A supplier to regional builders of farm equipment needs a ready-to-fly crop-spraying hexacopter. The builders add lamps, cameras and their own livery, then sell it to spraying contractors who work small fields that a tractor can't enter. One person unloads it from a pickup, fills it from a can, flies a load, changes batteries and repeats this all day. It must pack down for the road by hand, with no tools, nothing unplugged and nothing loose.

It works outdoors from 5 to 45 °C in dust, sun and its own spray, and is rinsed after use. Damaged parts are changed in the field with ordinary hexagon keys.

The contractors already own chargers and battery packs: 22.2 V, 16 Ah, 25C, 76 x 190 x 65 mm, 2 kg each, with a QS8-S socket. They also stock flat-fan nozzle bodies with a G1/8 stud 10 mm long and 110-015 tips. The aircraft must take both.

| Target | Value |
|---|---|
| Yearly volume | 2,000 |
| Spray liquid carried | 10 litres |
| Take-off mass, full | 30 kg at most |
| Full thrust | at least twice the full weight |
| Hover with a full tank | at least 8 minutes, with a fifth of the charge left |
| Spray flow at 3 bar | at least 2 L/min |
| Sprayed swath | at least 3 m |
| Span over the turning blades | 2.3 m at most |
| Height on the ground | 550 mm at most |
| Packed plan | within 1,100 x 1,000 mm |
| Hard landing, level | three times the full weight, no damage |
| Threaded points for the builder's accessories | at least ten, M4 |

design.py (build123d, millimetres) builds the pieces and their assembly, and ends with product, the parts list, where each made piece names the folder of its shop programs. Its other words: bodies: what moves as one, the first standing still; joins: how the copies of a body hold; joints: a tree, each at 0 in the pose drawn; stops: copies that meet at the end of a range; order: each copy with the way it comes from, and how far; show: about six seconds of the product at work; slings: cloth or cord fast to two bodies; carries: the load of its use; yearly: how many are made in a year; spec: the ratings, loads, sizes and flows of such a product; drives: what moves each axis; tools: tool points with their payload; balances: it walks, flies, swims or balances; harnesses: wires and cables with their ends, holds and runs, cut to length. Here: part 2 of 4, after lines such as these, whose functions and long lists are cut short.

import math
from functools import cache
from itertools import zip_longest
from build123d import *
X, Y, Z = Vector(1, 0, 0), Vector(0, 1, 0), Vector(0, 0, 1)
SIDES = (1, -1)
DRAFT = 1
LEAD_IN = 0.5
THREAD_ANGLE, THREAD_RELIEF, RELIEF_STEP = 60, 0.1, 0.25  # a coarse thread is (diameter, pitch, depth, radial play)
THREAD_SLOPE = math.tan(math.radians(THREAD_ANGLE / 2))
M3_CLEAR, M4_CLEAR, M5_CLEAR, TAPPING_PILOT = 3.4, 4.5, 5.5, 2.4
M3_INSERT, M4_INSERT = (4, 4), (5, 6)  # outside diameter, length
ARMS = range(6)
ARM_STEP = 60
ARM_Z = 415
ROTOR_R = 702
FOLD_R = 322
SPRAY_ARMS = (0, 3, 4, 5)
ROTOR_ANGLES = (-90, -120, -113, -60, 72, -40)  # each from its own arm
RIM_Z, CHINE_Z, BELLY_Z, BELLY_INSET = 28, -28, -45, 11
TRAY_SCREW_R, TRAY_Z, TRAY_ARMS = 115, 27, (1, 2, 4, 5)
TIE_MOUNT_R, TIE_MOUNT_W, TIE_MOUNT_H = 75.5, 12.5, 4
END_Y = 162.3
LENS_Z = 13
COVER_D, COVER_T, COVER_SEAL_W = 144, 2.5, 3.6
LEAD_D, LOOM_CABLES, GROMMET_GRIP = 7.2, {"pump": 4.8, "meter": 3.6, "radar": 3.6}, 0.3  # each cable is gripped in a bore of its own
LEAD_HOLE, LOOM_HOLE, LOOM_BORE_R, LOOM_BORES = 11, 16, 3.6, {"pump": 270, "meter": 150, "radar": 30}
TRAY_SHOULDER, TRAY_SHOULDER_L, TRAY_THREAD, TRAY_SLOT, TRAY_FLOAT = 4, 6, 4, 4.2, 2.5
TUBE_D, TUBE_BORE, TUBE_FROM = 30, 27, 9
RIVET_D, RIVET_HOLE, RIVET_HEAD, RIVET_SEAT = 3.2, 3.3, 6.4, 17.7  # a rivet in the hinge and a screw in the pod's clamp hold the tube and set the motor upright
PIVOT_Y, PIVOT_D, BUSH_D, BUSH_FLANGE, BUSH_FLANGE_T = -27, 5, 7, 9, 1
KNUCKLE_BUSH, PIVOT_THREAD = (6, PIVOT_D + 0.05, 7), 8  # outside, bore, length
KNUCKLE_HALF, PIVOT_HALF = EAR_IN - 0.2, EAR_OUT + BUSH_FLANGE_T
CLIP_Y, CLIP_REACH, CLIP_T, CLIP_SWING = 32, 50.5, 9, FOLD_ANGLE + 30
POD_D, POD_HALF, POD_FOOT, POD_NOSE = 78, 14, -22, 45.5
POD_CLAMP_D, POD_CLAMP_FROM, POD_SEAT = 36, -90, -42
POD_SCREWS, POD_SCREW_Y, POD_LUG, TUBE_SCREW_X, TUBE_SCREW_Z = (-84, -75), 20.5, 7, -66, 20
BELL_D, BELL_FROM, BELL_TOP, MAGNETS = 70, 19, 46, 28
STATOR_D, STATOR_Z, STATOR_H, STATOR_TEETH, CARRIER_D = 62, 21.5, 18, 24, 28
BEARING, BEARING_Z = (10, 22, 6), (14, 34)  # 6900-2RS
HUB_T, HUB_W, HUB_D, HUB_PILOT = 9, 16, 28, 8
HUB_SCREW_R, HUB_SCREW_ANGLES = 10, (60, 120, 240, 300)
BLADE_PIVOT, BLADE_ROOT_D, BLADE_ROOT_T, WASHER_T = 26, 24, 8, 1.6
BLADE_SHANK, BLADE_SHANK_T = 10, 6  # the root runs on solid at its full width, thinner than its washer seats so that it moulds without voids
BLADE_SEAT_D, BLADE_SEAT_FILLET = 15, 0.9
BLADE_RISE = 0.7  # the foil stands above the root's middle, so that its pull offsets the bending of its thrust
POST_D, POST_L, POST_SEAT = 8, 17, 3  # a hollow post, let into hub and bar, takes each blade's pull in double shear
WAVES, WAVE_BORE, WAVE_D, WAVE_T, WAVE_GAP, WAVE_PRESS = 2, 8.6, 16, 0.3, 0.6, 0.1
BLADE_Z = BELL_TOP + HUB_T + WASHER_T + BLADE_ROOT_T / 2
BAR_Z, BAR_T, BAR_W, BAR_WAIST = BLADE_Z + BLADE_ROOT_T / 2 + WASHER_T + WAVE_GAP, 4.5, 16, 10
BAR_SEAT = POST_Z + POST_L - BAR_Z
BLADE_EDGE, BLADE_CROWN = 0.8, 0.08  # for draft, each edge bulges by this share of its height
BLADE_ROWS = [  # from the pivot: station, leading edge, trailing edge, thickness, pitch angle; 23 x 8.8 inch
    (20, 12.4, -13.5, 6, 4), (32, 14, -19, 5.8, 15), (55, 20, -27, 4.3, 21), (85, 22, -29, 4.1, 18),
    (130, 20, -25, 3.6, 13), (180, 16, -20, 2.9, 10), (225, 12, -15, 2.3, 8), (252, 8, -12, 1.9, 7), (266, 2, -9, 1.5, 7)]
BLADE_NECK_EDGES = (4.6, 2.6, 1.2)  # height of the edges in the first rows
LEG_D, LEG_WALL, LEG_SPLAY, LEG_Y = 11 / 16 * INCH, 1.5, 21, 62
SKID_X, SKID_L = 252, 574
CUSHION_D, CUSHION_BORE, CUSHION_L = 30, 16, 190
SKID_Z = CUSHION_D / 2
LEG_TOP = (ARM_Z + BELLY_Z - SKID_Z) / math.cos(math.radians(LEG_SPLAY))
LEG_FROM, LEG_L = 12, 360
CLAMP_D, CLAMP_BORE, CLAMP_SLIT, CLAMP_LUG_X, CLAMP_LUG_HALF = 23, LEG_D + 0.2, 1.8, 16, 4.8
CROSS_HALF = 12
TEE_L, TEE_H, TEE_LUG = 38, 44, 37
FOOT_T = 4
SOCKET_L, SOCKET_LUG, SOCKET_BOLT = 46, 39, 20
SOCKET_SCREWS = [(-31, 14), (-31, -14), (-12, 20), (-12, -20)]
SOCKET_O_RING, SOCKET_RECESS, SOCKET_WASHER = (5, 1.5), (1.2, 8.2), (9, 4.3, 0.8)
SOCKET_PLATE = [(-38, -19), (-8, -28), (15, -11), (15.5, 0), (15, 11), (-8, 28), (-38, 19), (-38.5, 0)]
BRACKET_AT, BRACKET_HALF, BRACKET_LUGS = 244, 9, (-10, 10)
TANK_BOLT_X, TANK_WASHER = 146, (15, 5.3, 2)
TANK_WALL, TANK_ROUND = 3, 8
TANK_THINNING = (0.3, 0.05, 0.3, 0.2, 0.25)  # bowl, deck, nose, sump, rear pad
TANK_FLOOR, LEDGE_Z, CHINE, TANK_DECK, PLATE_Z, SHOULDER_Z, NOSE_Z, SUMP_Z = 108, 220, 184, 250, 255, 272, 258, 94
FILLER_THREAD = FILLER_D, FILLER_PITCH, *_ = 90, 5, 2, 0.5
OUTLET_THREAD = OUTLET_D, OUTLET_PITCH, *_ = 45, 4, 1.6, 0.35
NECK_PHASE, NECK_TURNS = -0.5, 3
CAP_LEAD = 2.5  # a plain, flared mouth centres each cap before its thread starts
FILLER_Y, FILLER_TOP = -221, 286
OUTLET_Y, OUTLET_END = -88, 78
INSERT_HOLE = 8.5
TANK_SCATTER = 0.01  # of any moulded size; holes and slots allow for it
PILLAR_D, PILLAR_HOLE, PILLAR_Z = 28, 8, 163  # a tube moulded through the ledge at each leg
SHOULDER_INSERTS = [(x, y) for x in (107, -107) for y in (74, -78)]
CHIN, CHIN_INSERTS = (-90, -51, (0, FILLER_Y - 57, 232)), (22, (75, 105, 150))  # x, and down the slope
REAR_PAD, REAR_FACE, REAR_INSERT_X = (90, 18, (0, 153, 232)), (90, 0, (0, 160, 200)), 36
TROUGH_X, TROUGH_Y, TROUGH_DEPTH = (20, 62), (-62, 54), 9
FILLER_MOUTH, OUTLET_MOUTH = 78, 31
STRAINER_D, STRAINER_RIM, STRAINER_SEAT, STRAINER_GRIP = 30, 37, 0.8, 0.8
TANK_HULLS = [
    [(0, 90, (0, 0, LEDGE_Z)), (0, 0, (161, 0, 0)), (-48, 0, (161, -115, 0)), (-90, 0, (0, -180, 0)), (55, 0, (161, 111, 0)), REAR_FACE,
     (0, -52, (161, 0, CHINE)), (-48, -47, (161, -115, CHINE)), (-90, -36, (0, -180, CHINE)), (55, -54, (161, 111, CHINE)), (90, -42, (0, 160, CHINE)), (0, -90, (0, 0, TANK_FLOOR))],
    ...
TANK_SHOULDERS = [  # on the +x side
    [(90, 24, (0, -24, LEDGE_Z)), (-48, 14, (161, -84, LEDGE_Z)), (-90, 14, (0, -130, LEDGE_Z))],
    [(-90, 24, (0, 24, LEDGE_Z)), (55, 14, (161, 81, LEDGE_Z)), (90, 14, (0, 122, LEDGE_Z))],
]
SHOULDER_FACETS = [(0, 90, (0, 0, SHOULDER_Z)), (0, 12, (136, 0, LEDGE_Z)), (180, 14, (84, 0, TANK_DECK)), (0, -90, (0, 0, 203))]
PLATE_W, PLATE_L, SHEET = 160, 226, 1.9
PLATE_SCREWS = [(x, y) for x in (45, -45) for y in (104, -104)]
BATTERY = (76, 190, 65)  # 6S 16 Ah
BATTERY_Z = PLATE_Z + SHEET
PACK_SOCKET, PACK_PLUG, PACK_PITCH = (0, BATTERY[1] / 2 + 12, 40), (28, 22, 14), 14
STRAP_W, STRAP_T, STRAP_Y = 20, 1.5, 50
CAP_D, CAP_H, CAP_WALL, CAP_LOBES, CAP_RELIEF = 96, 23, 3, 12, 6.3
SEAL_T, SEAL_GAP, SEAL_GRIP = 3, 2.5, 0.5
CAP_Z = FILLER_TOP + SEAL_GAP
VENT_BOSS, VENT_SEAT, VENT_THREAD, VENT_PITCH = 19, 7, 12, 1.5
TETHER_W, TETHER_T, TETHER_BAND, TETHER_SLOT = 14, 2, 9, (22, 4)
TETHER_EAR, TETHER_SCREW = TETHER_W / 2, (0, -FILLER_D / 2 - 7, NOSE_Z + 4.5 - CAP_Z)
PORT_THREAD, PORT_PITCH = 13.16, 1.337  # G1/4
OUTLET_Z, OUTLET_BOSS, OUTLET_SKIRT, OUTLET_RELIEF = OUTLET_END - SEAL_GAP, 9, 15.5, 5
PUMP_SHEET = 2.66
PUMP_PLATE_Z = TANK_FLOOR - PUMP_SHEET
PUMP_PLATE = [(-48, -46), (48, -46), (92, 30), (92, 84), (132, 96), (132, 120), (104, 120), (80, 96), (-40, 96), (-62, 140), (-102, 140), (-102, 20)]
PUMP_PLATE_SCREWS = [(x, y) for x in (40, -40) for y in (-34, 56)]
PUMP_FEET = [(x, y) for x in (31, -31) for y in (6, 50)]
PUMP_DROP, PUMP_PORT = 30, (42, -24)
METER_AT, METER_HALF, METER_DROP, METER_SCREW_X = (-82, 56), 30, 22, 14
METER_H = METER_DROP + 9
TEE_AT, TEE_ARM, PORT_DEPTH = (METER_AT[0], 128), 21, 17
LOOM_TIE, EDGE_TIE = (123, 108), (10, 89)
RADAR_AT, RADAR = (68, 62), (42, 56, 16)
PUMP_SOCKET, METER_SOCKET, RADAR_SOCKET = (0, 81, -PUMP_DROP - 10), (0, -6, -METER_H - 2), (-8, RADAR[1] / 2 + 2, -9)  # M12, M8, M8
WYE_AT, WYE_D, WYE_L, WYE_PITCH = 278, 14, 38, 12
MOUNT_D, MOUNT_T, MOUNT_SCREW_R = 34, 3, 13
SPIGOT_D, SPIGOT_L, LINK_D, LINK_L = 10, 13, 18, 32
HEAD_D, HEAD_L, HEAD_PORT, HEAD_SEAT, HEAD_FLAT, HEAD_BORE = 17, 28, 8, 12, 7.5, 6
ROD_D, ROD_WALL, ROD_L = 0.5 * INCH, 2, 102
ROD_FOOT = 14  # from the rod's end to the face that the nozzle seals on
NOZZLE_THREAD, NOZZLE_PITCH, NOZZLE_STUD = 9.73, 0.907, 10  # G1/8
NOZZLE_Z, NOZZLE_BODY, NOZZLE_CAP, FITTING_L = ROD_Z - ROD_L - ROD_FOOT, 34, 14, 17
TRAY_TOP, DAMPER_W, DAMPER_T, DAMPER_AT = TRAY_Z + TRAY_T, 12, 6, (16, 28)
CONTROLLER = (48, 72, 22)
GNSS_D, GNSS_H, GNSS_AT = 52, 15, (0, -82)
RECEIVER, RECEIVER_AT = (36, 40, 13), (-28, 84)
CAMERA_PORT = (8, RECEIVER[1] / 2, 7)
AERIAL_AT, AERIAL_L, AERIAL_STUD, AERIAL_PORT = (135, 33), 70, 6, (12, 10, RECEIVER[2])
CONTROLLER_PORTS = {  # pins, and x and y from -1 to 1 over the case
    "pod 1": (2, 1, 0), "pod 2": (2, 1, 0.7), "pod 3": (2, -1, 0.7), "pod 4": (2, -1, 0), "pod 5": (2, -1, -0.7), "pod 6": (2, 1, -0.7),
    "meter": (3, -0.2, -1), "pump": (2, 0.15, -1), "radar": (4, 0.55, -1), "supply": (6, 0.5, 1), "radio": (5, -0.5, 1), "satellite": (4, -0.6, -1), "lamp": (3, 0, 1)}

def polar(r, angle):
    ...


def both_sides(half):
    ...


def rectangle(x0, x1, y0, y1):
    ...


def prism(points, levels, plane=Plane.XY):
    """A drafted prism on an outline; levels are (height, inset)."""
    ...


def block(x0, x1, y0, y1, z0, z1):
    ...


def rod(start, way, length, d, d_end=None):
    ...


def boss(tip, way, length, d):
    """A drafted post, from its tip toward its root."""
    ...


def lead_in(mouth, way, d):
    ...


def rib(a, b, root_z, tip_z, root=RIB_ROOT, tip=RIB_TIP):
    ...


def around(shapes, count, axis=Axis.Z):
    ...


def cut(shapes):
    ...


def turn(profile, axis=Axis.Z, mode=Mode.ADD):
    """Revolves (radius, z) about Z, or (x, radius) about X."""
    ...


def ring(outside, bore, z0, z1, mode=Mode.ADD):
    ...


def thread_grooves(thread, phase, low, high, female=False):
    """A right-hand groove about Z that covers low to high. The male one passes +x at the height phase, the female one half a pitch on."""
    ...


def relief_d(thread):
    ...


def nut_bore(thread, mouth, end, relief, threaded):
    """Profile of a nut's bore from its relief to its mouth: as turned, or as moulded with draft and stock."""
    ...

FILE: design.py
# Drive pod: one bought unit

def make_pod_case():
    r, seat = POD_D / 2, BEARING[1] / 2
    low, high = BEARING_Z
    with BuildPart() as case:
        turn([(0, -POD_HALF), (r, -POD_HALF), (r, POD_HALF - 4), (BELL_D / 2, POD_HALF), (BELL_D / 2, BELL_FROM - 1.5), (CARRIER_D / 2 + 2, BELL_FROM - 1.5),
              (CARRIER_D / 2 + 2, STATOR_Z), (CARRIER_D / 2, STATOR_Z), (CARRIER_D / 2, high + BEARING[2]), (0, high + BEARING[2])])
        add(rod((POD_CLAMP_FROM, 0, 0), X, 53, POD_CLAMP_D).cut(rod((0, 0, -POD_HALF), -Z, 9, POD_D + 1)))
        add(prism([(-58, -15), (-28, -26), (-28, 26), (-58, 15)], [(-POD_HALF, 0), (6, 0), (11, 4)]))
        add(prism([(28, -22), (POD_NOSE - 2, -16), (POD_NOSE - 2, 16), (28, 22)], [(-POD_HALF, 0), (3, 0), (8, 4)]))
        add(block(POD_CLAMP_FROM + 1, POD_SCREWS[1] + 5, 14, POD_SCREW_Y + 4, -POD_LUG, POD_LUG))
        add([block(x, x + 1.8, -21, 21, -10, 8) for x in range(-67, -46, 4)])
        add([prism(both_sides([(16, -13), (17, 12.5), (12, 14)]), [(x, 0), (x + 1.8, 0)], Plane.YZ) for x in range(-87, -42, 4)])
        turn([(0, -POD_HALF), (r - 3, -POD_HALF), (r - 3, 8), (seat, 8), (seat, low + BEARING[2]), (seat - 1.5, low + BEARING[2]), (seat - 1.5, high), (seat, high), (seat, BELL_TOP), (0, BELL_TOP)], mode=Mode.SUBTRACT)
        cut([rod((POD_SEAT, 0, 0), -X, 50, TUBE_D), block(POD_CLAMP_FROM, POD_SCREWS[1] + 6, 0, 30, -0.7, 0.7)])
        with BuildSketch():
            with Locations(*[(TUBE_SCREW_X + side * 10, 0) for side in SIDES]):
                SlotOverall(16, 9, rotation=90)
        extrude(amount=POD_CLAMP_D, mode=Mode.SUBTRACT)
        cut([rod((x, POD_SCREW_Y, 0), way, POD_LUG, d) for x in POD_SCREWS for way, d in ((Z, M3_CLEAR), (-Z, 3))])
        cut([rod((x, POD_SCREW_Y, POD_LUG), Z, 9, 6) for x in POD_SCREWS])
        add(rod((TUBE_SCREW_X, 0, TUBE_D / 2 + 1), Z, TUBE_SCREW_Z - TUBE_D / 2 - 1, 8))
        cut(rod((TUBE_SCREW_X, 0, 0), Z, TUBE_SCREW_Z, 3))
    return case.part


def make_pod_cover():
    with BuildPart() as cover:
        turn([(0, POD_FOOT), (POD_D / 2 - 4, POD_FOOT), (POD_D / 2, -POD_HALF - 3), (POD_D / 2, -POD_HALF), (0, -POD_HALF)])
        cut([block(x - 1.4, x + 1.4, -POD_D, POD_D, POD_FOOT, -POD_HALF - 2.5) for x in range(-35, 36, 5)])
        add(rod((0, 0, POD_FOOT), Z, 6, MOUNT_D))
        with Locations(Plane.XY.offset(POD_FOOT + 7)), PolarLocations(MOUNT_SCREW_R, 4, 45):
            Cylinder(1.5, 7, align=(Align.CENTER, Align.CENTER, Align.MAX), mode=Mode.SUBTRACT)
    return cover.part


def make_speed_controller():
    with BuildPart() as board:
        with Locations((0, 0, 1 - POD_HALF)), GridLocations(14, 20, 3, 2):
            Box(10, 12, 2)  # transistors, cooled by the cover
        add(rod((0, 0, 2 - POD_HALF), Z, 1.6, POD_D - 8))
        add([rod((-28, side * 14, 8.4 - POD_HALF), X, 20, 10) for side in SIDES])
        add(block(6, 16, -5, 5, 3 - POD_HALF, 5 - POD_HALF))
    return board.part


def make_stator_core():
    with BuildPart() as core:
        with BuildSketch(Plane.XY.offset(STATOR_Z)):
            Circle(20)
            with PolarLocations(STATOR_D / 2 - 6, STATOR_TEETH):
                Rectangle(12, 2.4)
            Circle(CARRIER_D / 2, mode=Mode.SUBTRACT)
        extrude(amount=STATOR_H)
    return core.part


def make_stator_winding():
    with BuildPart() as winding:
        coil = block(20.5, STATOR_D / 2 - 1.5, -2.55, 2.55, STATOR_Z - 2, STATOR_Z + STATOR_H + 2).cut(block(0, STATOR_D, -1.2, 1.2, STATOR_Z, STATOR_Z + STATOR_H))
        ring(46, 42, STATOR_Z - 3, STATOR_Z - 1.5)
        add(around([coil], STATOR_TEETH))
    return winding.part


def make_motor_bearing():
    bore, outside, width = BEARING
    with BuildPart() as bearing:
        ring(outside, bore, 0, width)
        for z in (0, width - 0.4):
            ring(outside - 3, bore + 3.8, z, z + 0.4, Mode.SUBTRACT)
    return bearing.part


def make_motor_bell():
    r, shaft = BELL_D / 2, BEARING[0] / 2 - 0.02
    low, high = BEARING_Z[0] - 0.05, BEARING_Z[1] + BEARING[2] + 0.05
    with BuildPart() as bell:
        turn([(0, low - 2.5), (6.5, low - 2.5), (6.5, low), (shaft, low), (shaft, high), (6.5, high), (6.5, high + 0.5), (15, high + 0.5), (17, BELL_TOP - 3), (r - 1.7, BELL_TOP - 3),
              (r - 1.7, BELL_FROM), (r, BELL_FROM), (r, BELL_TOP - 5.5), (r - 0.5, BELL_TOP - 5), (r, BELL_TOP - 4.5), (r, BELL_TOP - 2), (r - 3, BELL_TOP - 0.6), (16, BELL_TOP),
              (HUB_PILOT / 2 - 0.03, BELL_TOP), (HUB_PILOT / 2 - 0.03, BELL_TOP + 2.5), (HUB_PILOT / 2 - LEAD_IN, BELL_TOP + 3), (0, BELL_TOP + 3)])
        add(around([block(STATOR_D / 2 + 0.5, r - 1.2, -2.8, 2.8, STATOR_Z, STATOR_Z + STATOR_H)], MAGNETS))
        cut([rod((*polar(HUB_SCREW_R, a), BELL_TOP), -Z, 6, 3) for a in HUB_SCREW_ANGLES])
    return bell.part


def make_pod_lamp():
    with BuildPart() as lamp:
        with BuildSketch(Plane.YZ.offset(POD_NOSE - 2)):
            with Locations((0, -6)):
                RectangleRounded(26, 11, 2)
        extrude(amount=2, taper=20)
    return lamp.part


# Propeller

def make_blade_hub():
    with BuildPart() as hub:
        with BuildSketch() as plan:
            SlotCenterToCenter(2 * BLADE_PIVOT, HUB_W)
            Circle(HUB_D / 2)
            fillet([v for v in plan.vertices() if abs(v.X) < HUB_D / 2], 6)
        extrude(amount=HUB_T)
        Hole(HUB_PILOT / 2)
        with Locations(*[polar(HUB_SCREW_R, a) for a in HUB_SCREW_ANGLES]):
            Hole(M3_CLEAR / 2)
        with Locations(*[(side * BLADE_PIVOT, 0) for side in SIDES]):
            Hole(2)  # M4
            cut([rod((0, 0, HUB_T), -Z, POST_SEAT, POST_D), rod((0, 0, HUB_T), -Z, 0.3, POST_D + 0.6, POST_D)])
    return hub.part


def make_hub_bar():
    with BuildPart() as bar:
        with BuildSketch() as plan:
            Rectangle(2 * BLADE_PIVOT, BAR_WAIST)
            with Locations(*[(side * BLADE_PIVOT, 0) for side in SIDES]):
                Circle(BAR_W / 2)
            fillet([v for v in plan.vertices() if abs(v.X) < BLADE_PIVOT], 6)
        extrude(amount=BAR_T)
        with BuildSketch(Plane.XY.offset(BAR_T)):
            SlotCenterToCenter(BLADE_PIVOT, BAR_WAIST / 2)
        extrude(amount=-1, mode=Mode.SUBTRACT)
        with Locations(*[(side * BLADE_PIVOT, 0) for side in SIDES]):
            Hole(M4_CLEAR / 2)
            cut([rod((0, 0, 0), Z, BAR_SEAT, POST_D + 0.1), rod((0, 0, 0), Z, 0.3, POST_D + 0.7, POST_D + 0.1)])
    return bar.part


@cache
def make_blade_ccw():
    foil = [(0.04, 0.42), (0.15, 0.84), (0.35, 1), (0.7, 0.6)]  # share of the chord, share of the thickness
    with BuildPart() as blade:
        with BuildSketch(Plane.YZ.offset(BLADE_SHANK)) as shank:
            Circle(BLADE_ROOT_D / 2)
            Rectangle(2 * BLADE_ROOT_D, BLADE_SHANK_T, mode=Mode.INTERSECT)
        for (x, lead, trail, thick, pitch), edge in zip_longest(BLADE_ROWS, BLADE_NECK_EDGES, fillvalue=BLADE_EDGE):
            back = 0.5 + 0.4 * min(x / BLADE_ROWS[2][0], 1) * (x > BLADE_ROOT_D)
            spot = lambda along, high: (y := lead + (trail - lead) * along, BLADE_RISE + y * math.tan(math.radians(pitch)) + high)
            skin = lambda side, share: [spot(a, side * (edge / 2 + t * share * (thick - edge))) for a, t in [(0, 0), *foil, (1, 0)]]
            upper, lower = skin(1, back), skin(-1, 1 - back)
            with BuildSketch(Plane.YZ.offset(x)):
                with BuildLine():
                    Spline(*upper)
                    SagittaArc(upper[-1], lower[-1], -BLADE_CROWN * edge)
                    Spline(*reversed(lower))
                    SagittaArc(lower[0], upper[0], -BLADE_CROWN * edge)
                make_face()
        loft()
        extrude(shank.sketch, amount=-BLADE_SHANK)
        with BuildSketch(Plane.YZ):
            add(shank.sketch_local)
            split(bisect_by=Plane.YZ)
        revolve(axis=Axis.Z, revolution_arc=180)
        Cylinder(BLADE_SEAT_D / 2, BLADE_ROOT_T)
        fillet(blade.edges(Select.NEW), BLADE_SEAT_FILLET)
        Hole(POST_D / 2 + 0.1)
    return blade.part


def make_blade_cw():
    with BuildPart() as blade:
        add(make_blade_ccw())
        mirror(about=Plane.XZ, mode=Mode.REPLACE)
    return blade.part


# Landing gear

LEG_UP = Vector(-math.sin(math.radians(LEG_SPLAY)), 0, math.cos(math.radians(LEG_SPLAY)))
LEG_SEAT = Plane((0, 0, 0), x_dir=Y.cross(LEG_UP), z_dir=LEG_UP)
TEE_SEAT = Plane((0, 0, 0), x_dir=Y, z_dir=Z)
BRACKET_X, _, BRACKET_Z = Vector(SKID_X, 0, SKID_Z) + LEG_UP * BRACKET_AT


def clamp_barrel(seat, low, high, *lugs):
    """A barrel along the seat's z, with a lug for each pinch bolt on its +x side."""
    add(rod(seat.z_dir * low, seat.z_dir, high - low, CLAMP_D))
    for lug in lugs:
        with BuildSketch(Plane(seat.z_dir * lug, x_dir=seat.x_dir, z_dir=seat.y_dir)) as ear:
            SlotCenterPoint((CLAMP_LUG_X - 4, 0), (CLAMP_LUG_X, 0), 9)
        extrude(ear.sketch, CLAMP_LUG_HALF, both=True, taper=DRAFT)


def clamp_slit(seat, mouth, end):
    return prism(rectangle(0, CLAMP_D, -CLAMP_SLIT / 2, CLAMP_SLIT / 2), [(mouth, -0.25), (end, 0.15)], seat)


def clamp_bore(seat, mouth, floor, slit_to, *lugs):
    way = seat.z_dir * math.copysign(1, floor - mouth)
    cut([rod(seat.z_dir * mouth, way, abs(floor - mouth), CLAMP_BORE), lead_in(seat.z_dir * mouth, way, CLAMP_BORE)])
    cut(clamp_slit(seat, mouth, slit_to))
    cut([rod(seat.from_local_coords((CLAMP_LUG_X, -CLAMP_D / 2, lug)), seat.y_dir, CLAMP_D, M3_CLEAR) for lug in lugs])


def cross_pads(at, way):
    add([boss(at + way * (side * CROSS_HALF), way * -side, 3, 8) for side in SIDES])


def foot_draft():
    """What draft takes off the free face of a leg socket's foot."""
    low = lambda y: -FOOT_T - 0.01 * (17 - y)
    return prism([(-40, low(40)), (0, low(0)), (40, low(40)), (0, -50)], [(-50, 0), (50, 0)], Plane.YZ)


def make_leg_socket(drilled=True):
    floor = LEG_FROM + LEG_L - LEG_TOP
    with BuildPart() as socket:
        with BuildSketch() as plate:
            Polygon(*SOCKET_PLATE, align=None)
            fillet(plate.vertices(), 4)
        extrude(amount=-FOOT_T - 1)
        cut(foot_draft())
        clamp_barrel(LEG_SEAT, -SOCKET_L, 6, -SOCKET_LUG)
        split(bisect_by=Plane.XY, keep=Keep.BOTTOM)
        add(prism([(-36, -2), (2, -36), (2, -2)], [(-1.5, 0), (1.5, 0)], Plane.XZ))
        cross_pads(LEG_UP * -SOCKET_BOLT, Y)
        clamp_bore(LEG_SEAT, -SOCKET_L, floor, -SOCKET_BOLT - 4, -SOCKET_LUG)
        cut([rod(LEG_UP * floor, LEG_UP, 14, LEG_D - 2, LEG_D - 2.5), rod(LEG_UP * -SOCKET_BOLT - Y * 15, Y, 30, M3_CLEAR)])
        if drilled:
            cut([rod((x, y, 0), -Z, deep, d) for x, y in SOCKET_SCREWS for deep, d in ((FOOT_T + 1, M4_CLEAR), SOCKET_RECESS)])
    return socket.part


def make_tank_bracket(drilled=True):
    x, z, flats = TANK_BOLT_X - BRACKET_X, LEDGE_Z - BRACKET_Z, LOCK_NUTS[5][0] / 2 + 0.1
    drafted = lambda by: [(-BRACKET_HALF, by), (0, 0), (BRACKET_HALF, by)]
    with BuildPart() as bracket:
        add(prism([(x - 7, z - 1), (-4, z - 1), (-1, -14), (-11, 8), (-16, 8), (x - 7, -7)], drafted(0.16), Plane.XZ))
        split(bisect_by=Plane.XY.offset(z))
        # The first window keeps the nut from turning; the others core the block
        windows = [rectangle(x - flats, x + flats, z + FOOT_T, z + 13), [(x - 3, z + 15.6), (-10, z + 15.6), (-15, 3.5)], [(x + 7, z + FOOT_T), (-5.5, z + FOOT_T), (-9, z + 13), (x + 7, z + 13)]]
        cut([prism(window, drafted(-0.1), Plane.XZ) for window in windows])
        clamp_barrel(LEG_SEAT, -19, 19, *BRACKET_LUGS)
        clamp_bore(LEG_SEAT, 19, -26, -20, *BRACKET_LUGS)
        if drilled:
            cut(rod((x, 0, z), Z, FOOT_T + 1, M5_CLEAR))
    return bracket.part


def make_skid_tee():
    with BuildPart() as tee:
        add(rod((0, -TEE_L / 2, 0), Y, TEE_L, CLAMP_D + 0.2))
        clamp_barrel(TEE_SEAT, 0, TEE_H, TEE_LUG)
        cross_pads(Vector(), X)
        clamp_bore(TEE_SEAT, TEE_H, LEG_FROM, 20, TEE_LUG)
        cut([rod((0, -TEE_L / 2, 0), Y, TEE_L, CLAMP_BORE), *[lead_in(Y * (side * TEE_L / 2), Y * -side, CLAMP_BORE) for side in SIDES]])
        cut([rod((0, 0, LEG_FROM), -Z, 9, LEG_D - 2, LEG_D - 2.4), rod((-15, 0, 0), X, 30, M3_CLEAR)])
    return tee.part


def make_leg():
    with BuildPart() as leg:
        ring(LEG_D, LEG_D - 2 * LEG_WALL, LEG_FROM, LEG_FROM + LEG_L)
        cut(rod((0, -LEG_D, LEG_TOP - SOCKET_BOLT), Y, 2 * LEG_D, M3_CLEAR))
    return leg.part


def make_skid():
    with BuildPart() as skid:
        ring(LEG_D, LEG_D - 2 * LEG_WALL, -SKID_L / 2, SKID_L / 2)
        cut([rod((-LEG_D, 0, side * LEG_Y), X, 2 * LEG_D, M3_CLEAR) for side in SIDES])
    return skid.part


def make_skid_cushion():
    with BuildPart() as cushion:
        ring(CUSHION_D, CUSHION_BORE, -CUSHION_L, 0)
    return cushion.part


def make_skid_plug():
    r = LEG_D / 2 - LEG_WALL + 0.3
    with BuildPart() as plug:
        turn([(0, 0), (r - 3.2, 0), (r - 3, -12), (r - 0.8, -12), (r, -10), (r, 0), (12, 0), (12, 2), (10, 4), (0, 4)])
    return plug.part


# Tank

NECKS = [(Pos(0, FILLER_Y, FILLER_TOP), FILLER_TOP - NOSE_Z, FILLER_THREAD, FILLER_MOUTH), (Pos(0, OUTLET_Y, OUTLET_END) * Rot(180, 0, 0), SUMP_Z - OUTLET_END, OUTLET_THREAD, OUTLET_MOUTH)]


def facing(azimuth, elevation):
    return Vector(*polar(math.cos(math.radians(elevation)), azimuth), math.sin(math.radians(elevation)))


def rounded_hull(facets, wall):
    """A convex body inside its facets, with every edge rounded."""
    core = block(-400, 400, -400, 400, 0, 400)
    for azimuth, elevation, point in facets:
        normal = facing(azimuth, elevation)
        core = core.split(Plane(Vector(point) - normal * TANK_ROUND, z_dir=normal), Keep.BOTTOM)
    return core.offset_3d([], TANK_ROUND - wall, kind=Kind.ARC)


def tank_inserts():
    """Mouth and inward direction of each M4 insert: shoulders, battery plate, pump plate, chin and rear. All but the plates' are fixings for accessories."""
    level = [((x, y, z), way) for places, z, way in ((SHOULDER_INSERTS, SHOULDER_Z, -Z), (PLATE_SCREWS, PLATE_Z, -Z), (PUMP_PLATE_SCREWS, TANK_FLOOR, Z)) for x, y in places]
    pairs = [(CHIN, CHIN_INSERTS[0], down) for down in CHIN_INSERTS[1]] + [(facet, REAR_INSERT_X, 0) for facet in (REAR_PAD, REAR_FACE)]
    return level + [(Vector(point) + X * (side * x) + X.cross(facing(a, e)) * down, -facing(a, e)) for (a, e, point), x, down in pairs for side in SIDES]


def tank_slots(places):
    """Screw slots that point at the tank's middle, the way it shrinks."""
    slots = []
    for x, y in places:
        with BuildSketch() as slot:
            with Locations((x, y)):
                SlotCenterToCenter(2 * TANK_SCATTER * math.hypot(x, y), M4_CLEAR, rotation=math.degrees(math.atan2(y, x)))
        slots.append(slot.sketch)
    return slots


def tank_neck(thread, length, wall):
    """A neck with its end on z = 0, or with a wall the room in it. The thread runs out into a ring groove."""
    d, pitch, depth, _ = thread
    root, groove, flare = d / 2 - depth, NECK_PHASE - NECK_TURNS * pitch, depth + 0.5
    with BuildPart() as neck:
        if wall:
            r, plain = root - wall - 0.3, d / 2 - wall
            turn([(0, -wall), (0, -length - 2 * wall), (d / 2, -length - 2 * wall), (d / 2, -length - wall), (plain + 0.3 * wall, -length - 0.7 * wall), (plain, -length - 0.5),
                  (plain, groove - flare - 1.3), (r, groove - 1.9), (r, -wall - 0.6), (r - 0.6, -wall)])
        else:
            turn([(0, 0), (0, groove), (root - 0.1, groove), (d / 2, groove + flare), (d / 2, -depth - 0.3), (root - 0.3, 0)])
            for helix in thread_grooves(thread, NECK_PHASE, groove, 0):
                cut(helix)
            turn([(0, groove), (0, -length - 2), (d / 2, -length - 2), (d / 2, groove - flare), (root - 0.1, groove - 0.5), (root - 0.1, groove)])
    return neck.part


def pillar_foot(wall):
    """A level seat for the bolt's washer, flaring into the bowl."""
    r = PILLAR_D / 2 - wall
    x, y = polar(r, 70)
    inboard = Vector(x, y) + polar(27, 160)
    with BuildPart() as foot:
        with BuildSketch(Plane.XY.offset(PILLAR_Z + wall)):
            with BuildLine():
                ThreePointArc((x, -y), (r, 0), (x, y))
                Polyline((x, y), inboard, (inboard.X, -inboard.Y), (x, -y))
            make_face()
        extrude(amount=CHINE + 4 - PILLAR_Z)
        fillet(foot.edges().group_by(Axis.Z)[0], 4 - wall)
    return foot.part


@cache
def tank_skin(wall=0.0):
    """The tank's outside, or with a wall its room. The body comes out a little thinner than the necks."""
    with BuildPart() as skin:
        for facets, thinning in zip(TANK_HULLS, TANK_THINNING):
            mirrored = [(180 - a, e, (-x, y, z)) for a, e, (x, y, z) in facets if abs(a) != 90 and abs(e) != 90]
            add(rounded_hull(facets + mirrored, max(wall - thinning, 0)))
        for facets in TANK_SHOULDERS:
            shoulder = rounded_hull(SHOULDER_FACETS + facets, max(wall - TANK_THINNING[1], 0))
            add([shoulder, shoulder.mirror(Plane.YZ)])
        add([rod((x, y, PLATE_Z - wall), -Z, 8, 24 - 0.8 * wall, 40 - 0.8 * wall) for x, y in PLATE_SCREWS])
        add([place * tank_neck(thread, length, wall) for place, length, thread, _ in NECKS])
        trough = prism(rectangle(*TROUGH_X, *TROUGH_Y), [(TANK_DECK - TROUGH_DEPTH - wall, TROUGH_DEPTH - 0.4 * wall), (TANK_DECK + 1, -1 - 1.4 * wall)])
        cut([trough, trough.mirror(Plane.YZ)])
        foot = pillar_foot(max(wall - 0.2, 0))
        add(around([foot.translate((TANK_BOLT_X, side * LEG_Y, 0)) for side in SIDES], 2))
        with GridLocations(2 * TANK_BOLT_X, 2 * LEG_Y, 2, 2):
            cut(rod((0, 0, PILLAR_Z - 1), Z, LEDGE_Z - PILLAR_Z + 2, PILLAR_HOLE + 2 * wall))
        pocket = rod((0, 0, -1), Z, INSERT_HOLE + 1 + wall, M4_INSERT[0] + 2 * wall)
        pocket = pocket.fillet(wall + 1, pocket.edges().group_by(Axis.Z)[-1])
        if wall:
            pocket += rod((0, 0, -1), Z, wall + 2.5, M4_INSERT[0] + 4 * wall + 3, M4_INSERT[0] + 2 * wall - 1.4)
        cut([pocket.moved(Plane(mouth, z_dir=way).location) for mouth, way in tank_inserts()])
    return skin.part


def make_tank():
    with BuildPart() as tank:
        add(tank_skin())
        cut(tank_skin(TANK_WALL))
        cut([place * rod((0, 0, 0), -Z, 2 * TANK_WALL, mouth) for place, _, _, mouth in NECKS])
    return tank.part


def cap_phase(thread):
    """How far under a cap's ceiling the neck's groove passes +x, once the seal holds the flanks together."""
    return SEAL_GAP - NECK_PHASE - thread[3] * THREAD_SLOPE + 0.08

def screw_cap(thread, profile, mouth, relief, threaded):
    """Revolves a cap whose ceiling is z = 0, and threads its skirt."""
    d, _, depth, play = thread
    out = math.copysign(1, mouth)
    step, start = out * RELIEF_STEP, mouth - out * CAP_LEAD
    corner, _ = nut_bore(thread, start, relief, step, False)
    flare = [(d / 2 + play - depth, start)] * (not threaded) + [(relief_d(thread) / 2, start + out * depth * THREAD_SLOPE), (relief_d(thread) / 2 + 0.8, mouth)]
    turn([(corner[0], 0), *[corner] * threaded, *nut_bore(thread, start, relief, step, threaded), *flare, *profile])
    low, high = sorted((mouth, relief))
    skirt = rod((0, 0, low - 1), Z, high - low + 2, 2 * d)
    for groove in thread_grooves(thread, out * cap_phase(thread), low, high, True) * threaded:  # turned, as no mould here unscrews
        cut(groove.intersect(skirt))


def make_filler_cap(threaded=True):
    r, low, port = CAP_D / 2, CAP_WALL - CAP_H, (VENT_THREAD - (0 if threaded else 2.5)) / 2
    with BuildPart() as cap:
        screw_cap(FILLER_THREAD, [(r, low), (r - 0.4, CAP_WALL), (r - 1.6, CAP_WALL + 1.2), (r - 7, CAP_WALL + 1.2), (r - 8, CAP_WALL),
                                  (VENT_BOSS / 2 + 0.1, CAP_WALL), (VENT_BOSS / 2, VENT_SEAT), (port, VENT_SEAT), (port, 0.8), (FILLER_MOUTH / 2 - 0.2, 0.8), (FILLER_MOUTH / 2, 0)], low, -CAP_RELIEF, threaded)
        add(around([prism([(r - 2, -7), (r + 1.4, -4), (r + 1.4, 4), (r - 2, 7)], [(low, 0), (CAP_WALL - 1, 0.4)])], CAP_LOBES))
        add(around([rib((0, VENT_BOSS / 2 - 2), (0, r - 5), CAP_WALL - 0.2, CAP_WALL + 1, 6, 4)], 3))
    return cap.part


def make_cap_seal():
    with BuildPart() as seal:
        ring(relief_d(FILLER_THREAD) + SEAL_GRIP, FILLER_MOUTH, -SEAL_T, 0)
    return seal.part


def tether_slit():
    low = NOSE_Z - CAP_Z
    return prism(rectangle(-0.9, 0.9, TETHER_SCREW[1] - 5, 2 - FILLER_D / 2), [(low, 0), (low + TETHER_BAND - TETHER_T - 0.2, 0.15)])


def make_cap_tether():
    low, high, neck = NOSE_Z - CAP_Z, VENT_SEAT - 0.3, FILLER_D
    root = low + TETHER_BAND - TETHER_T
    bow, middle = (high - root) / 2, (high + root) / 2
    with BuildPart() as tether:
        with BuildSketch(Plane.YZ):
            with Locations((-CAP_D / 2 - 1, middle)):
                Circle(bow)
                Circle(bow - TETHER_T, mode=Mode.SUBTRACT)
                Rectangle(2 * bow, 2 * bow, align=(Align.MIN, Align.CENTER), mode=Mode.SUBTRACT)
            Polygon(*rectangle(-CAP_D / 2 - 1, -VENT_BOSS / 2 - 1, high - TETHER_T, high), align=None)
            Polygon(*rectangle(-CAP_D / 2 - 1, -neck / 2 - 0.5, root, root + TETHER_T), align=None)
        extrude(amount=TETHER_W / 2, both=True)
        ring(neck + 2 * TETHER_T, 0.98 * neck, low, low + TETHER_BAND)
        ring(VENT_BOSS + 11, VENT_BOSS + 0.6, high - TETHER_T, high)
        # Two ears that a screw draws together, and a slot in each side of the band
        add(block(-TETHER_EAR, TETHER_EAR, TETHER_SCREW[1] - 3.5, -neck / 2, low, root + 1))
        cut([tether_slit(), rod(Vector(TETHER_SCREW) - X * TETHER_EAR, X, 2 * TETHER_EAR, 3.2)])
        with BuildSketch(Plane.YZ):
            with Locations((0, low + TETHER_BAND / 2)):
                SlotOverall(*TETHER_SLOT)
        extrude(amount=neck, both=True, mode=Mode.SUBTRACT)
    return tether.part


def make_outlet_cap(threaded=True):
    r, port = OUTLET_D / 2 + 3, (PORT_THREAD - (0 if threaded else 2.5)) / 2
    with BuildPart() as cap:
        screw_cap(OUTLET_THREAD, [(r, OUTLET_SKIRT), (r - 0.3, -2), (r - 1.2, -3), (9.8, -3), (9.6, -OUTLET_BOSS), (port, -OUTLET_BOSS), (port + (0 if threaded else 0.15), -STRAINER_SEAT),
                                  (STRAINER_RIM / 2 + 0.15, -STRAINER_SEAT), (STRAINER_RIM / 2 + 0.2, 0)], OUTLET_SKIRT, OUTLET_RELIEF, threaded)
        add(around([rib((r - 1.5, 0), (r + 1.6, 0), OUTLET_SKIRT, -1, 2.6, 2)], 12))
    return cap.part


def make_outlet_seal():
    with BuildPart() as seal:
        ring(relief_d(OUTLET_THREAD) + SEAL_GRIP, STRAINER_D - STRAINER_GRIP, 0, SEAL_T)
    return seal.part


def make_battery_plate():
    slots = tank_slots(PLATE_SCREWS)
    with BuildPart() as plate:
        with BuildSketch():
            RectangleRounded(PLATE_W, PLATE_L, 10)
            add(slots, mode=Mode.SUBTRACT)
            for side in SIDES:
                with Locations((side * 33, 0)), GridLocations(0, 16, 1, 10):
                    SlotOverall(48, 5, rotation=side * 35, mode=Mode.SUBTRACT)
            with Locations(*[(x, y) for y in (-STRAP_Y, 0, STRAP_Y) for x in (-BATTERY[0], 9 - BATTERY[0], 0, BATTERY[0] - 9, BATTERY[0])]):
                SlotOverall(STRAP_W + 6, 4, rotation=90, mode=Mode.SUBTRACT)
        extrude(amount=SHEET)
    return plate.part


def meter_screws():
    return [(METER_AT[0] + side * METER_SCREW_X, METER_AT[1]) for side in SIDES]


def tee_screw():
    return (TEE_AT[0] + 11, TEE_AT[1] - 11)


def make_pump_plate():
    slots = tank_slots(PUMP_PLATE_SCREWS)
    with BuildPart() as plate:
        with BuildSketch() as flat:
            Polygon(*PUMP_PLATE, align=None)
            fillet(flat.vertices(), 6)
            add(slots, mode=Mode.SUBTRACT)
            with Locations(LOOM_TIE), GridLocations(0, 10, 1, 2):
                SlotOverall(7, 3.2, mode=Mode.SUBTRACT)
            with Locations(EDGE_TIE):
                SlotOverall(7, 3.2, mode=Mode.SUBTRACT)
            with Locations(*PUMP_FEET, *meter_screws(), tee_screw()):
                Circle(1.5, mode=Mode.SUBTRACT)  # self-clinching studs M3
            with Locations((0, 26)):
                SlotOverall(100, 36, rotation=90, mode=Mode.SUBTRACT)
        extrude(amount=PUMP_SHEET)
    return plate.part


# Drop rods

def spigot(z, way):
    """Profile of a barbed spigot that stands on z, from its root to the axis."""
    r = SPIGOT_D / 2
    return [(r, z), (r, z + way * (SPIGOT_L - 6)), (r + 0.4, z + way * (SPIGOT_L - 4)), (r - 0.4, z + way * SPIGOT_L), (0, z + way * SPIGOT_L)]


def make_rod_mount():
    with BuildPart() as mount:
        turn([(0, 0), (MOUNT_D / 2, 0), (MOUNT_D / 2 - 0.3, -MOUNT_T), *spigot(-MOUNT_T, -1)])
        cut(rod((0, 0, 0), -Z, SPIGOT_L, 5, 4.4))
        with PolarLocations(MOUNT_SCREW_R, 4, 45):
            Hole(M3_CLEAR / 2)
    return mount.part


def make_rod_link():
    r, bore = LINK_D / 2, SPIGOT_D / 2 - 0.3
    with BuildPart() as link:
        turn([(bore, 0), (bore, -LINK_L), (r, -LINK_L), (r, SPIGOT_L - LINK_L), (r - 1.3, -LINK_L / 2), (r, -SPIGOT_L), (r, 0)])
    return link.part


def make_rod_head():
    r, seat = HEAD_D / 2, ROD_D / 2 + 0.05
    with BuildPart() as head:
        turn([(0, -3), (HEAD_BORE / 2, -4.8), (HEAD_BORE / 2, HEAD_SEAT - HEAD_L), (seat, HEAD_SEAT - HEAD_L), (seat, -HEAD_L), (r - LEAD_IN, -HEAD_L), (r, LEAD_IN - HEAD_L), (r, 0), *spigot(0, 1)])
        cut(block(-HEAD_D, -HEAD_FLAT, -r, r, -HEAD_PORT - 6, -HEAD_PORT + 6))
        cut(rod((0, 0, -HEAD_PORT), -X, r, 5))  # M5 port
    return head.part


def make_drop_rod():
    with BuildPart() as tube:
        ring(ROD_D, ROD_D - 2 * ROD_WALL, -ROD_L, 0)
    return tube.part


def make_rod_foot():
    """The nozzle's port: G1/8 to ISO 1179-1, with a turned face 16 across for its O-ring."""
    r, seat, port, top = HEAD_D / 2, ROD_D / 2 + 0.05, NOZZLE_THREAD / 2, ROD_FOOT + HEAD_SEAT
    with BuildPart() as foot:
        turn([(port, 0), (r - LEAD_IN, 0), (r, LEAD_IN), (r, top - LEAD_IN), (r - LEAD_IN, top), (seat, top), (seat, ROD_FOOT), (port, ROD_FOOT)])
    return foot.part


# Bought units

def make_nozzle_body():
    valve = 11 - NOZZLE_BODY
    with BuildPart() as nozzle:
        turn([(2, NOZZLE_STUD), (2, -NOZZLE_BODY), (7.5, -NOZZLE_BODY), (7.5, -14), (9, -12), (9, -1), (8, 0), (NOZZLE_THREAD / 2, 0), (NOZZLE_THREAD / 2, NOZZLE_STUD)])
        add([rod((-4, 0, valve), -X, 10, 14), rod((-13, 0, valve), -X, 15, 24), rod((-28, 0, valve), -X, 8, 16, 12)])  # anti-drip valve
        add(around([block(-27, -14, -1, 1, valve + 10, valve + 13)], 8, Axis((0, 0, valve), X)))
    return nozzle.part


def make_nozzle_cap():
    with BuildPart() as cap:
        turn([(2, 0), (0.6, -NOZZLE_CAP), (4, -NOZZLE_CAP), (4.5, -11), (9, -11), (11, -7), (11, 0)])
        add([block(-1.5, 1.5, y, y + 5, -8, 0) for y in (9.5, -14.5)])
        cut(block(-5, 5, -0.5, 0.5, -NOZZLE_CAP, 1.5 - NOZZLE_CAP))
    return cap.part


def push_in(mouth, way, length, hose):
    """A push-in port's barrel and release ring, from its mouth inward."""
    add([rod(mouth, way, 2, hose + 5), rod(mouth, way, 4, hose + 2), rod(Vector(mouth) + way * 3, way, length - 3, hose + 6)])


def make_rod_fitting():
    with BuildPart() as fitting:
        turn([(1.3, -4), (2.5, -4), (2.5, 0), (5, 0), (5, FITTING_L - 3), (4, FITTING_L - 3), (4, FITTING_L - 2), (5.5, FITTING_L - 2), (5.5, FITTING_L), (2, FITTING_L), (1.3, 2)])
    return fitting.part


def make_outlet_elbow():
    with BuildPart() as elbow:
        turn([(0, 8), (0, -22), (6, -22), (7.5, -20), (7.5, -4), (9, -4), (9, 0), (PORT_THREAD / 2, 0), (PORT_THREAD / 2, 8)])
        push_in((TEE_ARM + 3, 0, -13), -X, TEE_ARM + 3, 8)
        cut([rod((0, 0, 8), -Z, 25, 8), rod((0, 0, -13), X, 30, 6)])
    return elbow.part


def make_strainer():
    with BuildPart() as strainer:
        turn([(13, 0), (STRAINER_RIM / 2, 0), (STRAINER_RIM / 2, 1), (STRAINER_D / 2, 1), (STRAINER_D / 2, 3), (13, 30), (0, 30), (0, 29), (12, 29), (13, 3)])
        cut(around([block(10, 17, -1, 1, 4, 27)], 12))  # the mesh's open area
    return strainer.part


def make_hose_tee():
    x, y = (a - b for a, b in zip(tee_screw(), TEE_AT))
    with BuildPart() as tee:
        add(block(-7.5, 7.5, -7.5, 7.5, -METER_DROP - 7.5, 0))
        for way in (X, -X, -Y):
            push_in(way * TEE_ARM - Z * METER_DROP, -way, TEE_ARM - 7, 8)
        add(block(0, x + 4, y - 4, 0, -2, 0))
        cut([rod((-TEE_ARM, 0, -METER_DROP), X, 2 * TEE_ARM, 6), rod((0, 0, -METER_DROP), -Y, TEE_ARM, 5.8), rod((x, y, 0), -Z, 3, 3.2)])
        cut(rod((0, -TEE_ARM, -METER_DROP), Y, PORT_DEPTH, 8))
    return tee.part


def make_hose_wye():
    with BuildPart() as wye:
        push_in((0, 0, 0), Z, 20, 8)
        with BuildSketch(Plane.XY.offset(17)):
            SlotCenterToCenter(WYE_PITCH, 13)
        extrude(amount=WYE_L - 20)
        add([rod((side * WYE_PITCH / 2, 0, WYE_L), -Z, 3, 10) for side in SIDES])
        cut([rod((0, 0, 0), Z, 22, 6), block(-8, 8, -2.5, 2.5, 20, 24), *[rod((side * WYE_PITCH / 2, 0, 22), Z, WYE_L, 3.9) for side in SIDES]])
    return wye.part


def make_wye_tie():
    with BuildPart() as tie:
        with BuildSketch():
            for grow, mode in ((1.2, Mode.ADD), (0, Mode.SUBTRACT)):
                big, small, apart = LEG_D / 2 + grow, WYE_D / 2 + grow, (LEG_D + WYE_D) / 2
                lean = math.degrees(math.asin((big - small) / apart))
                Circle(big, mode=mode)
                with Locations((0, apart)):
                    Circle(small, mode=mode)
                Polygon(*both_sides([polar(big, lean), (polar(small, lean)[0], apart + polar(small, lean)[1])]), align=None, mode=mode)
            with Locations((0, -LEG_D / 2 - 2.5)):
                Rectangle(5, 4)
        extrude(amount=4.8)
    return tie.part


def make_pump_case():
    port_x, port_y = PUMP_PORT
    with BuildPart() as pump:
        with BuildSketch(Plane.XZ.offset(4)):
            with Locations((0, -PUMP_DROP)):
                RectangleRounded(52, 50, 10)
        extrude(amount=38)
        add([rod((0, -4, -PUMP_DROP), Y, 72, 46), rod((0, 68, -PUMP_DROP), Y, 10, 46, 40), rod(PUMP_SOCKET, -Y, 4, 16)])
        add(block(-14, 14, 0, 56, -12, -3))
        add([block(-36, 36, y - 5, y + 5, -5, -2) for y in {y for _, y in PUMP_FEET}])
        add([rod((x, y, 0), -Z, 2, 9) for x, y in PUMP_FEET])  # rubber feet
        for side in SIDES:
            push_in((side * port_x, port_y, -PUMP_DROP), X * -side, 18, 8)
        add([rod((x, -42, z - PUMP_DROP), -Y, 2, 6) for x in (-18, 18) for z in (-17, 17)])
        cut([rod((x, y, 0), -Z, 5, M3_CLEAR) for x, y in PUMP_FEET])
        cut([rod((-port_x, port_y, -PUMP_DROP), X, 2 * port_x, 6), rod((0, 14, -PUMP_DROP), Y, 36, 40), rod((0, -14, -PUMP_DROP), Y, 72, 6), rod((0, 50, -PUMP_DROP), Y, 30, 2), rod((0, -10, -PUMP_DROP), Y, 14, 24)])
    return pump.part


def make_pump_rotor():
    with BuildPart() as rotor:
        add([rod((0, -13.9, 0), Y, 71.8, 5.94), rod((0, 16, 0), Y, 32, 36), rod((1.5, -7, 0), Y, 8, 16)])  # shaft, bell, eccentric
    return rotor.part


def make_flow_meter():
    with BuildPart() as meter:
        add([block(-9.5, 9.5, -15, 15, -METER_H, 0), block(-METER_SCREW_X - 4, METER_SCREW_X + 4, -5, 5, -2, 0), rod(METER_SOCKET, Z, 3, 11)])
        for side in SIDES:
            push_in((0, side * METER_HALF, -METER_DROP), Y * -side, 16, 8)
        cut([rod((0, -METER_HALF, -METER_DROP), Y, 2 * METER_HALF, 6), *[rod((side * METER_SCREW_X, 0, 0), -Z, 3, 3.2) for side in SIDES]])
        cut(rod((0, METER_HALF, -METER_DROP), -Y, PORT_DEPTH, 8))
    return meter.part


def make_case(size, corner=4):
    """The housing of a bought electronic unit, standing on z = 0."""
    with BuildPart() as case:
        with BuildSketch():
            RectangleRounded(size[0], size[1], corner)
        extrude(amount=size[2])
        chamfer(case.edges().group_by(Axis.Z)[-1], 1)
    return case.part


def signal_socket(pins, mouth, out):
    """The recess of a JST GH socket."""
    half = (1.25 * pins + 1.5) / 2
    return prism(rectangle(-2.2, 2.2, -half, half), [(-3.2, 0), (0, 0)], Plane(mouth, x_dir=Z, z_dir=out))


def controller_socket(name):
    pins, x, y = CONTROLLER_PORTS[name]
    return pins, (x * CONTROLLER[0] / 2, y * CONTROLLER[1] / 2, 8), (x, 0, 0) if abs(x) == 1 else (0, y, 0)


def make_flight_controller():
    with BuildPart() as unit:
        add(make_case(CONTROLLER))
        cut([signal_socket(*controller_socket(name)) for name in CONTROLLER_PORTS])
    return unit.part


def make_radio_receiver():
    with BuildPart() as unit:
        add(make_case(RECEIVER))
        cut(signal_socket(4, CAMERA_PORT, Y))
    return unit.part


def make_height_radar():
    with BuildPart() as unit:
        add(make_case(RADAR).mirror(Plane.XY))
        add(rod(RADAR_SOCKET, -Y, 3, 11))
    return unit.part


def make_controller_damper():
    with BuildPart() as pad:
        Box(DAMPER_W, DAMPER_W, DAMPER_T, align=(Align.CENTER, Align.CENTER, Align.MIN))
    return pad.part


def make_aerial():
    r = AERIAL_STUD / 2
    with BuildPart() as aerial:
        turn([(0, -AERIAL_L), (2, -AERIAL_L), (3, 1 - AERIAL_L), (4, -12), (6, -8), (6, 0), (r, 0), (r, 8), (0, 8)])
    return aerial.part


def make_gnss_receiver():
    with BuildPart() as puck:
        turn([(0, 0), (GNSS_D / 2, 0), (GNSS_D / 2, GNSS_H - 4), (GNSS_D / 2 - 6, GNSS_H), (0, GNSS_H)])
    return puck.part


def make_camera():
    with BuildPart() as camera:
        add([rod((0, 0, 0), -Z, 9, 14), block(-9.5, 9.5, -9.5, 9.5, -19, -8), rod((0, 0, 0), Z, 1.5, 7.6, 6)])
    return camera.part


def make_battery():
    w, length, h = BATTERY
    with BuildPart() as pack:
        Box(w, length, h, align=(Align.CENTER, Align.CENTER, Align.MIN))
        fillet(pack.edges(), 4)
        with Locations(PACK_SOCKET):  # QS8-S
            Box(PACK_PLUG[0] + 2, PACK_SOCKET[1] - length / 2, PACK_PLUG[2] + 2, align=(Align.CENTER, Align.MAX, Align.CENTER))
            cut(plug_nose(0.02))
    return pack.part


def plug_nose(tight=0):
    """Keyed by two bevels on the minus side."""
    x, z = PACK_PLUG[0] / 2 - 1.5, PACK_PLUG[2] / 2 - 1.5
    return prism([(-x, 3 - z), (3 - x, -z), (x, -z), (x, z), (3 - x, z), (-x, z - 3)], [(0, tight), (11, tight)], Plane.XZ)


def make_battery_plug():
    w, length, h = PACK_PLUG
    with BuildPart() as plug:
        Box(w, length, h, align=(Align.CENTER, Align.MIN, Align.CENTER))
        fillet(plug.edges().filter_by(Axis.Y), 3)
        with Locations(*[(0, y, side * h / 2) for side in SIDES for y in range(6, length - 3, 4)]):
            Box(w - 8, 1.6, 1.2, mode=Mode.SUBTRACT)
        add(plug_nose())
    return plug.part


def make_battery_strap():
    w, h = 2 * BATTERY[0], BATTERY[2] + SHEET
    with BuildPart() as strap:
        with BuildSketch(Plane.XZ):
            for grow, mode in ((STRAP_T, Mode.ADD), (0, Mode.SUBTRACT)):
                with BuildSketch(mode=mode) as loop:
                    Polygon(*rectangle(-w / 2 - grow, w / 2 + grow, -grow, h + grow), align=None)
                    fillet(loop.vertices().group_by(Axis.Y)[-1], 4 + grow)
        extrude(amount=STRAP_W / 2, both=True)
    return strap.part


def make_cap_vent():
    with BuildPart() as vent:
        turn([(1, -VENT_SEAT - 1), (VENT_THREAD / 2, -VENT_SEAT - 1), (VENT_THREAD / 2, 0), (13, 0), (13, 2.5), (12, 3.5), (1, 3.5), (1, 2), (0, 2), (0, 1), (1, 1)])
    return vent.part


def make_tie_mount():
    half = TIE_MOUNT_W / 2
    with BuildPart() as mount:
        add([block(-half, half, -half, half, 0, 1), block(-4.5, 4.5, -2, 2, 0, TIE_MOUNT_H)])
        cut(block(-2.5, 2.5, -2, 2, 1, TIE_MOUNT_H - 1.2))
    return mount.part


def make_grommet(hole, cables):
    """cables: the place and diameter of each."""
    r = hole / 2
    with BuildPart() as grommet:
        turn([(0, 1.5), (0, -COVER_T - 1.5), (r + 1, -COVER_T - 1.5), (r + 2, -COVER_T), (1.07 * r, -COVER_T), (1.07 * r, 0), (r + 1, 0), (r, 1.5)])
        for at, d in cables:
            with Locations(at):
                Hole((d - GROMMET_GRIP) / 2)
    return grommet.part


def loom_bore(unit):
    return polar(LOOM_BORE_R, LOOM_BORES[unit])


# Standard parts. By thread: head diameter, head height, key.
CAP_HEADS = {3: (5.5, 3, 2.5), 4: (7, 4, 3), 5: (8.5, 5, 4)}
BUTTON_HEADS = {3: (5.7, 1.65, 2), 4: (7.6, 2.2, 2.5)}
LOCK_NUTS = {3: (5.5, 2.4, 4), 4: (7, 3.2, 5), 5: (8, 4.7, 6.2)}  # across flats, hexagon's height, whole height


def key_socket(top, key, depth):
    with BuildSketch(Plane.XY.offset(top)) as socket:
        RegularPolygon(key / 2, 6, major_radius=False)
    extrude(socket.sketch, -depth, mode=Mode.SUBTRACT)


def shank(d, length):
    return [(0, -length), (0.38 * d, -length), (d / 2, 0.12 * d - length), (d / 2, 0)]


def make_cap_screw(d, length):
    head, high, key = CAP_HEADS[d]
    with BuildPart() as screw:
        turn([*shank(d, length), (head / 2, 0), (head / 2, 0.9 * high), (0.45 * head, high), (0, high)])
        key_socket(high, key, 0.55 * high)
    return screw.part


def make_button_screw(d, length):
    head, high, key = BUTTON_HEADS[d]
    with BuildPart() as screw:
        turn([*shank(d, length), (head / 2, 0), (head / 2, 0.15 * high), (0.455 * head, 0.4 * high), (0.23 * head, high), (0, high)])
        key_socket(high, key, 0.6 * high)
    return screw.part


def make_tapping_screw():
    with BuildPart() as screw:
        turn([(0, -9.5), (0.3, -9.5), (1.45, -7.2), (1.45, 0), (2.75, 0), (2.75, 1.4), (1.8, 2.4), (0, 2.4)])
        key_socket(2.4, 2, 1.4)
    return screw.part


def make_pivot_bolt():
    grip, r = 2 * PIVOT_HALF, PIVOT_D / 2 - 0.01
    with BuildPart() as bolt:
        turn([*shank(4, grip + PIVOT_THREAD)[:-1], (2, -grip), (r, -grip), (r, 0), (4.25, 0), (4.25, 3), (3.75, 3.5), (0, 3.5)])
        key_socket(3.5, 2.5, 2.2)
    return bolt.part


def make_tray_screw():
    grip, r = TRAY_SHOULDER_L, TRAY_SHOULDER / 2 - 0.01
    with BuildPart() as screw:
        turn([*shank(3, grip + TRAY_THREAD)[:-1], (1.5, -grip), (r, -grip), (r, 0), (4, 0), (4, 2.6), (3.6, 3), (0, 3)])
        key_socket(3, 2.5, 1.8)
    return screw.part


def make_o_ring(bore, cord):
    with BuildPart() as o_ring:
        Torus((bore + cord) / 2, cord / 2)
    return o_ring.part


def make_blade_post():
    r = POST_D / 2 + 0.015
    with BuildPart() as post:
        turn([(2.15, 0), (r - 0.2, 0), (r, 0.3), (r, POST_L - 0.3), (r - 0.2, POST_L), (2.15, POST_L)])
    return post.part


def make_wave_spring():
    rise = WAVE_GAP + 2 * WAVE_PRESS - WAVE_T
    with BuildPart() as wave:
        for angle in range(0, 360 // WAVES + 1, 15):
            low = rise * (1 - math.cos(math.radians(WAVES * angle))) / 2 - WAVE_PRESS
            with BuildSketch(Plane.XZ.rotated((0, 0, angle))):
                Polygon(*rectangle(WAVE_BORE / 2, WAVE_D / 2, low, low + WAVE_T), align=None)
        loft()
    with BuildPart() as spring:
        add(around([wave.part], WAVES))
    return spring.part


def make_arm_rivet():
    r, grip = RIVET_D / 2, RIVET_SEAT - TUBE_BORE / 2 + 0.2
    with BuildPart() as rivet:
        turn([(0, -grip - 3), (r, -grip - 3), (r + 0.7, -grip - 1.5), (r + 0.7, -grip), (r, -grip), (r, 0), (RIVET_HEAD / 2, 0), (RIVET_HEAD / 2, 0.3), (r, 1), (0.9, 1), (0.9, -2), (0, -2)])
    return rivet.part


def make_thin_nut():
    with BuildPart() as nut:
        with BuildSketch():
            RegularPolygon(5, 6, major_radius=False)
            Circle(AERIAL_STUD / 2, mode=Mode.SUBTRACT)
        extrude(amount=3.2)
    return nut.part


def make_lock_nut(d):
    flats, hexagon, high = LOCK_NUTS[d]
    with BuildPart() as nut:
        with BuildSketch():
            RegularPolygon(flats / 2, 6, major_radius=False, rotation=30)
        extrude(amount=hexagon)
        add(rod((0, 0, hexagon), Z, high - hexagon, 0.94 * flats, 0.8 * flats))
        Hole(d / 2)
    return nut.part


def make_ring(outside, bore, low, high):
    """A washer or a threaded insert."""
    with BuildPart() as part:
        ring(outside, bore, low, high)
    return part.part


def make_stud(length):
    with BuildPart() as stud:
        turn([(0, 0), (1.5, 0), (1.5, length - 0.4), (1.1, length), (0, length)])
    return stud.part


# Places

def seat(at, way):
    """A fastener's place: its head or nut stands on at, toward way."""
    return Plane(Vector(at), z_dir=way).location


def spot(place, x=0, y=0, z=0):
    return [round(v, 3) for v in (place * Pos(x, y, z)).position]


def heading(place, x=0, y=0, z=0):
    return [round(v, 6) for v in ((place * Pos(x, y, z)).position - place.position).normalized()]


BODY = Pos(0, 0, ARM_Z)
ROOTS = [BODY * Rot(0, 0, ARM_STEP * k) for k in ARMS]
FOLDS = [root * Pos(FOLD_R, 0, 0) for root in ROOTS]
CLIPS = [fold * Pos(0, CLIP_Y, 0) for fold in FOLDS]
PODS = [root * Pos(ROTOR_R, 0, 0) for root in ROOTS]
ROTORS = [pod * Rot(0, 0, angle) for pod, angle in zip(PODS, ROTOR_ANGLES)]
BLADES = [rotor * Rot(0, 0, angle) * Pos(BLADE_PIVOT, 0, BLADE_Z) for rotor in ROTORS for angle in (0, 180)]
RODS = [PODS[k] for k in SPRAY_ARMS]
COVER = BODY * Pos(0, 0, BELLY_Z)
TRAY = BODY * Pos(0, 0, TRAY_TOP)
TRAY_SEATS = [ROOTS[k] * Pos(TRAY_SCREW_R, 0, TRAY_Z) for k in TRAY_ARMS]
FRONT = BODY * Pos(0, -END_Y, 0) * Rot(90, 0, 0)
REAR = BODY * Rot(0, 0, 180) * Pos(0, -END_Y, LENS_Z) * Rot(90, 0, 0)
SKIDS = [Rot(0, 0, angle) * Pos(SKID_X, 0, SKID_Z) * Rot(0, -LEG_SPLAY, 0) for angle in (0, 180)]
SKID_ENDS = [skid * Pos(0, side * SKID_L / 2, 0) * Rot(-90 * side, 0, 0) for skid in SKIDS for side in SIDES]
LEGS = [skid * Pos(0, side * LEG_Y, 0) for skid in SKIDS for side in SIDES]
TEES = [leg * Rot(0, 0, 180 * k) for k, leg in enumerate(LEGS)]
SOCKETS = [leg * Pos(0, 0, LEG_TOP) * Rot(0, LEG_SPLAY, 0) for leg in LEGS]
BRACKETS = [leg * Pos(0, 0, BRACKET_AT) * Rot(0, LEG_SPLAY, 0) for leg in LEGS]
PINCHES = [leg * Pos(CLAMP_LUG_X, 0, s) * Rot(90, 0, 0) for s in (LEG_TOP - SOCKET_LUG, *[BRACKET_AT + lug for lug in BRACKET_LUGS]) for leg in LEGS]
PINCHES += [tee * Pos(0, CLAMP_LUG_X, TEE_LUG) * Rot(0, 90, 0) * Rot(0, 0, 90) for tee in TEES]
CROSSES = [leg * Pos(0, 0, LEG_TOP - SOCKET_BOLT) * Rot(90, 0, 0) for leg in LEGS] + [leg * Rot(0, 90, 0) for leg in LEGS]
WYE_TIES = [tee * Rot(0, 0, 180) * Pos(0, 0, WYE_AT + 6) for tee in TEES[1:3]]
WYES = [tie * Pos(0, (LEG_D + WYE_D) / 2, -6) for tie in WYE_TIES]
CAP = Pos(0, FILLER_Y, CAP_Z)
OUTLET = Pos(0, OUTLET_Y, OUTLET_Z)
UNDER = Pos(0, 0, PUMP_PLATE_Z)
PACKS = [Pos(side * BATTERY[0] / 2, 0, BATTERY_Z) for side in SIDES]
SMALL_STUDS = [*meter_screws(), tee_screw()]
TANK_BOLTS = [bracket * Pos(TANK_BOLT_X - BRACKET_X, 0, -BRACKET_Z) for bracket in BRACKETS]
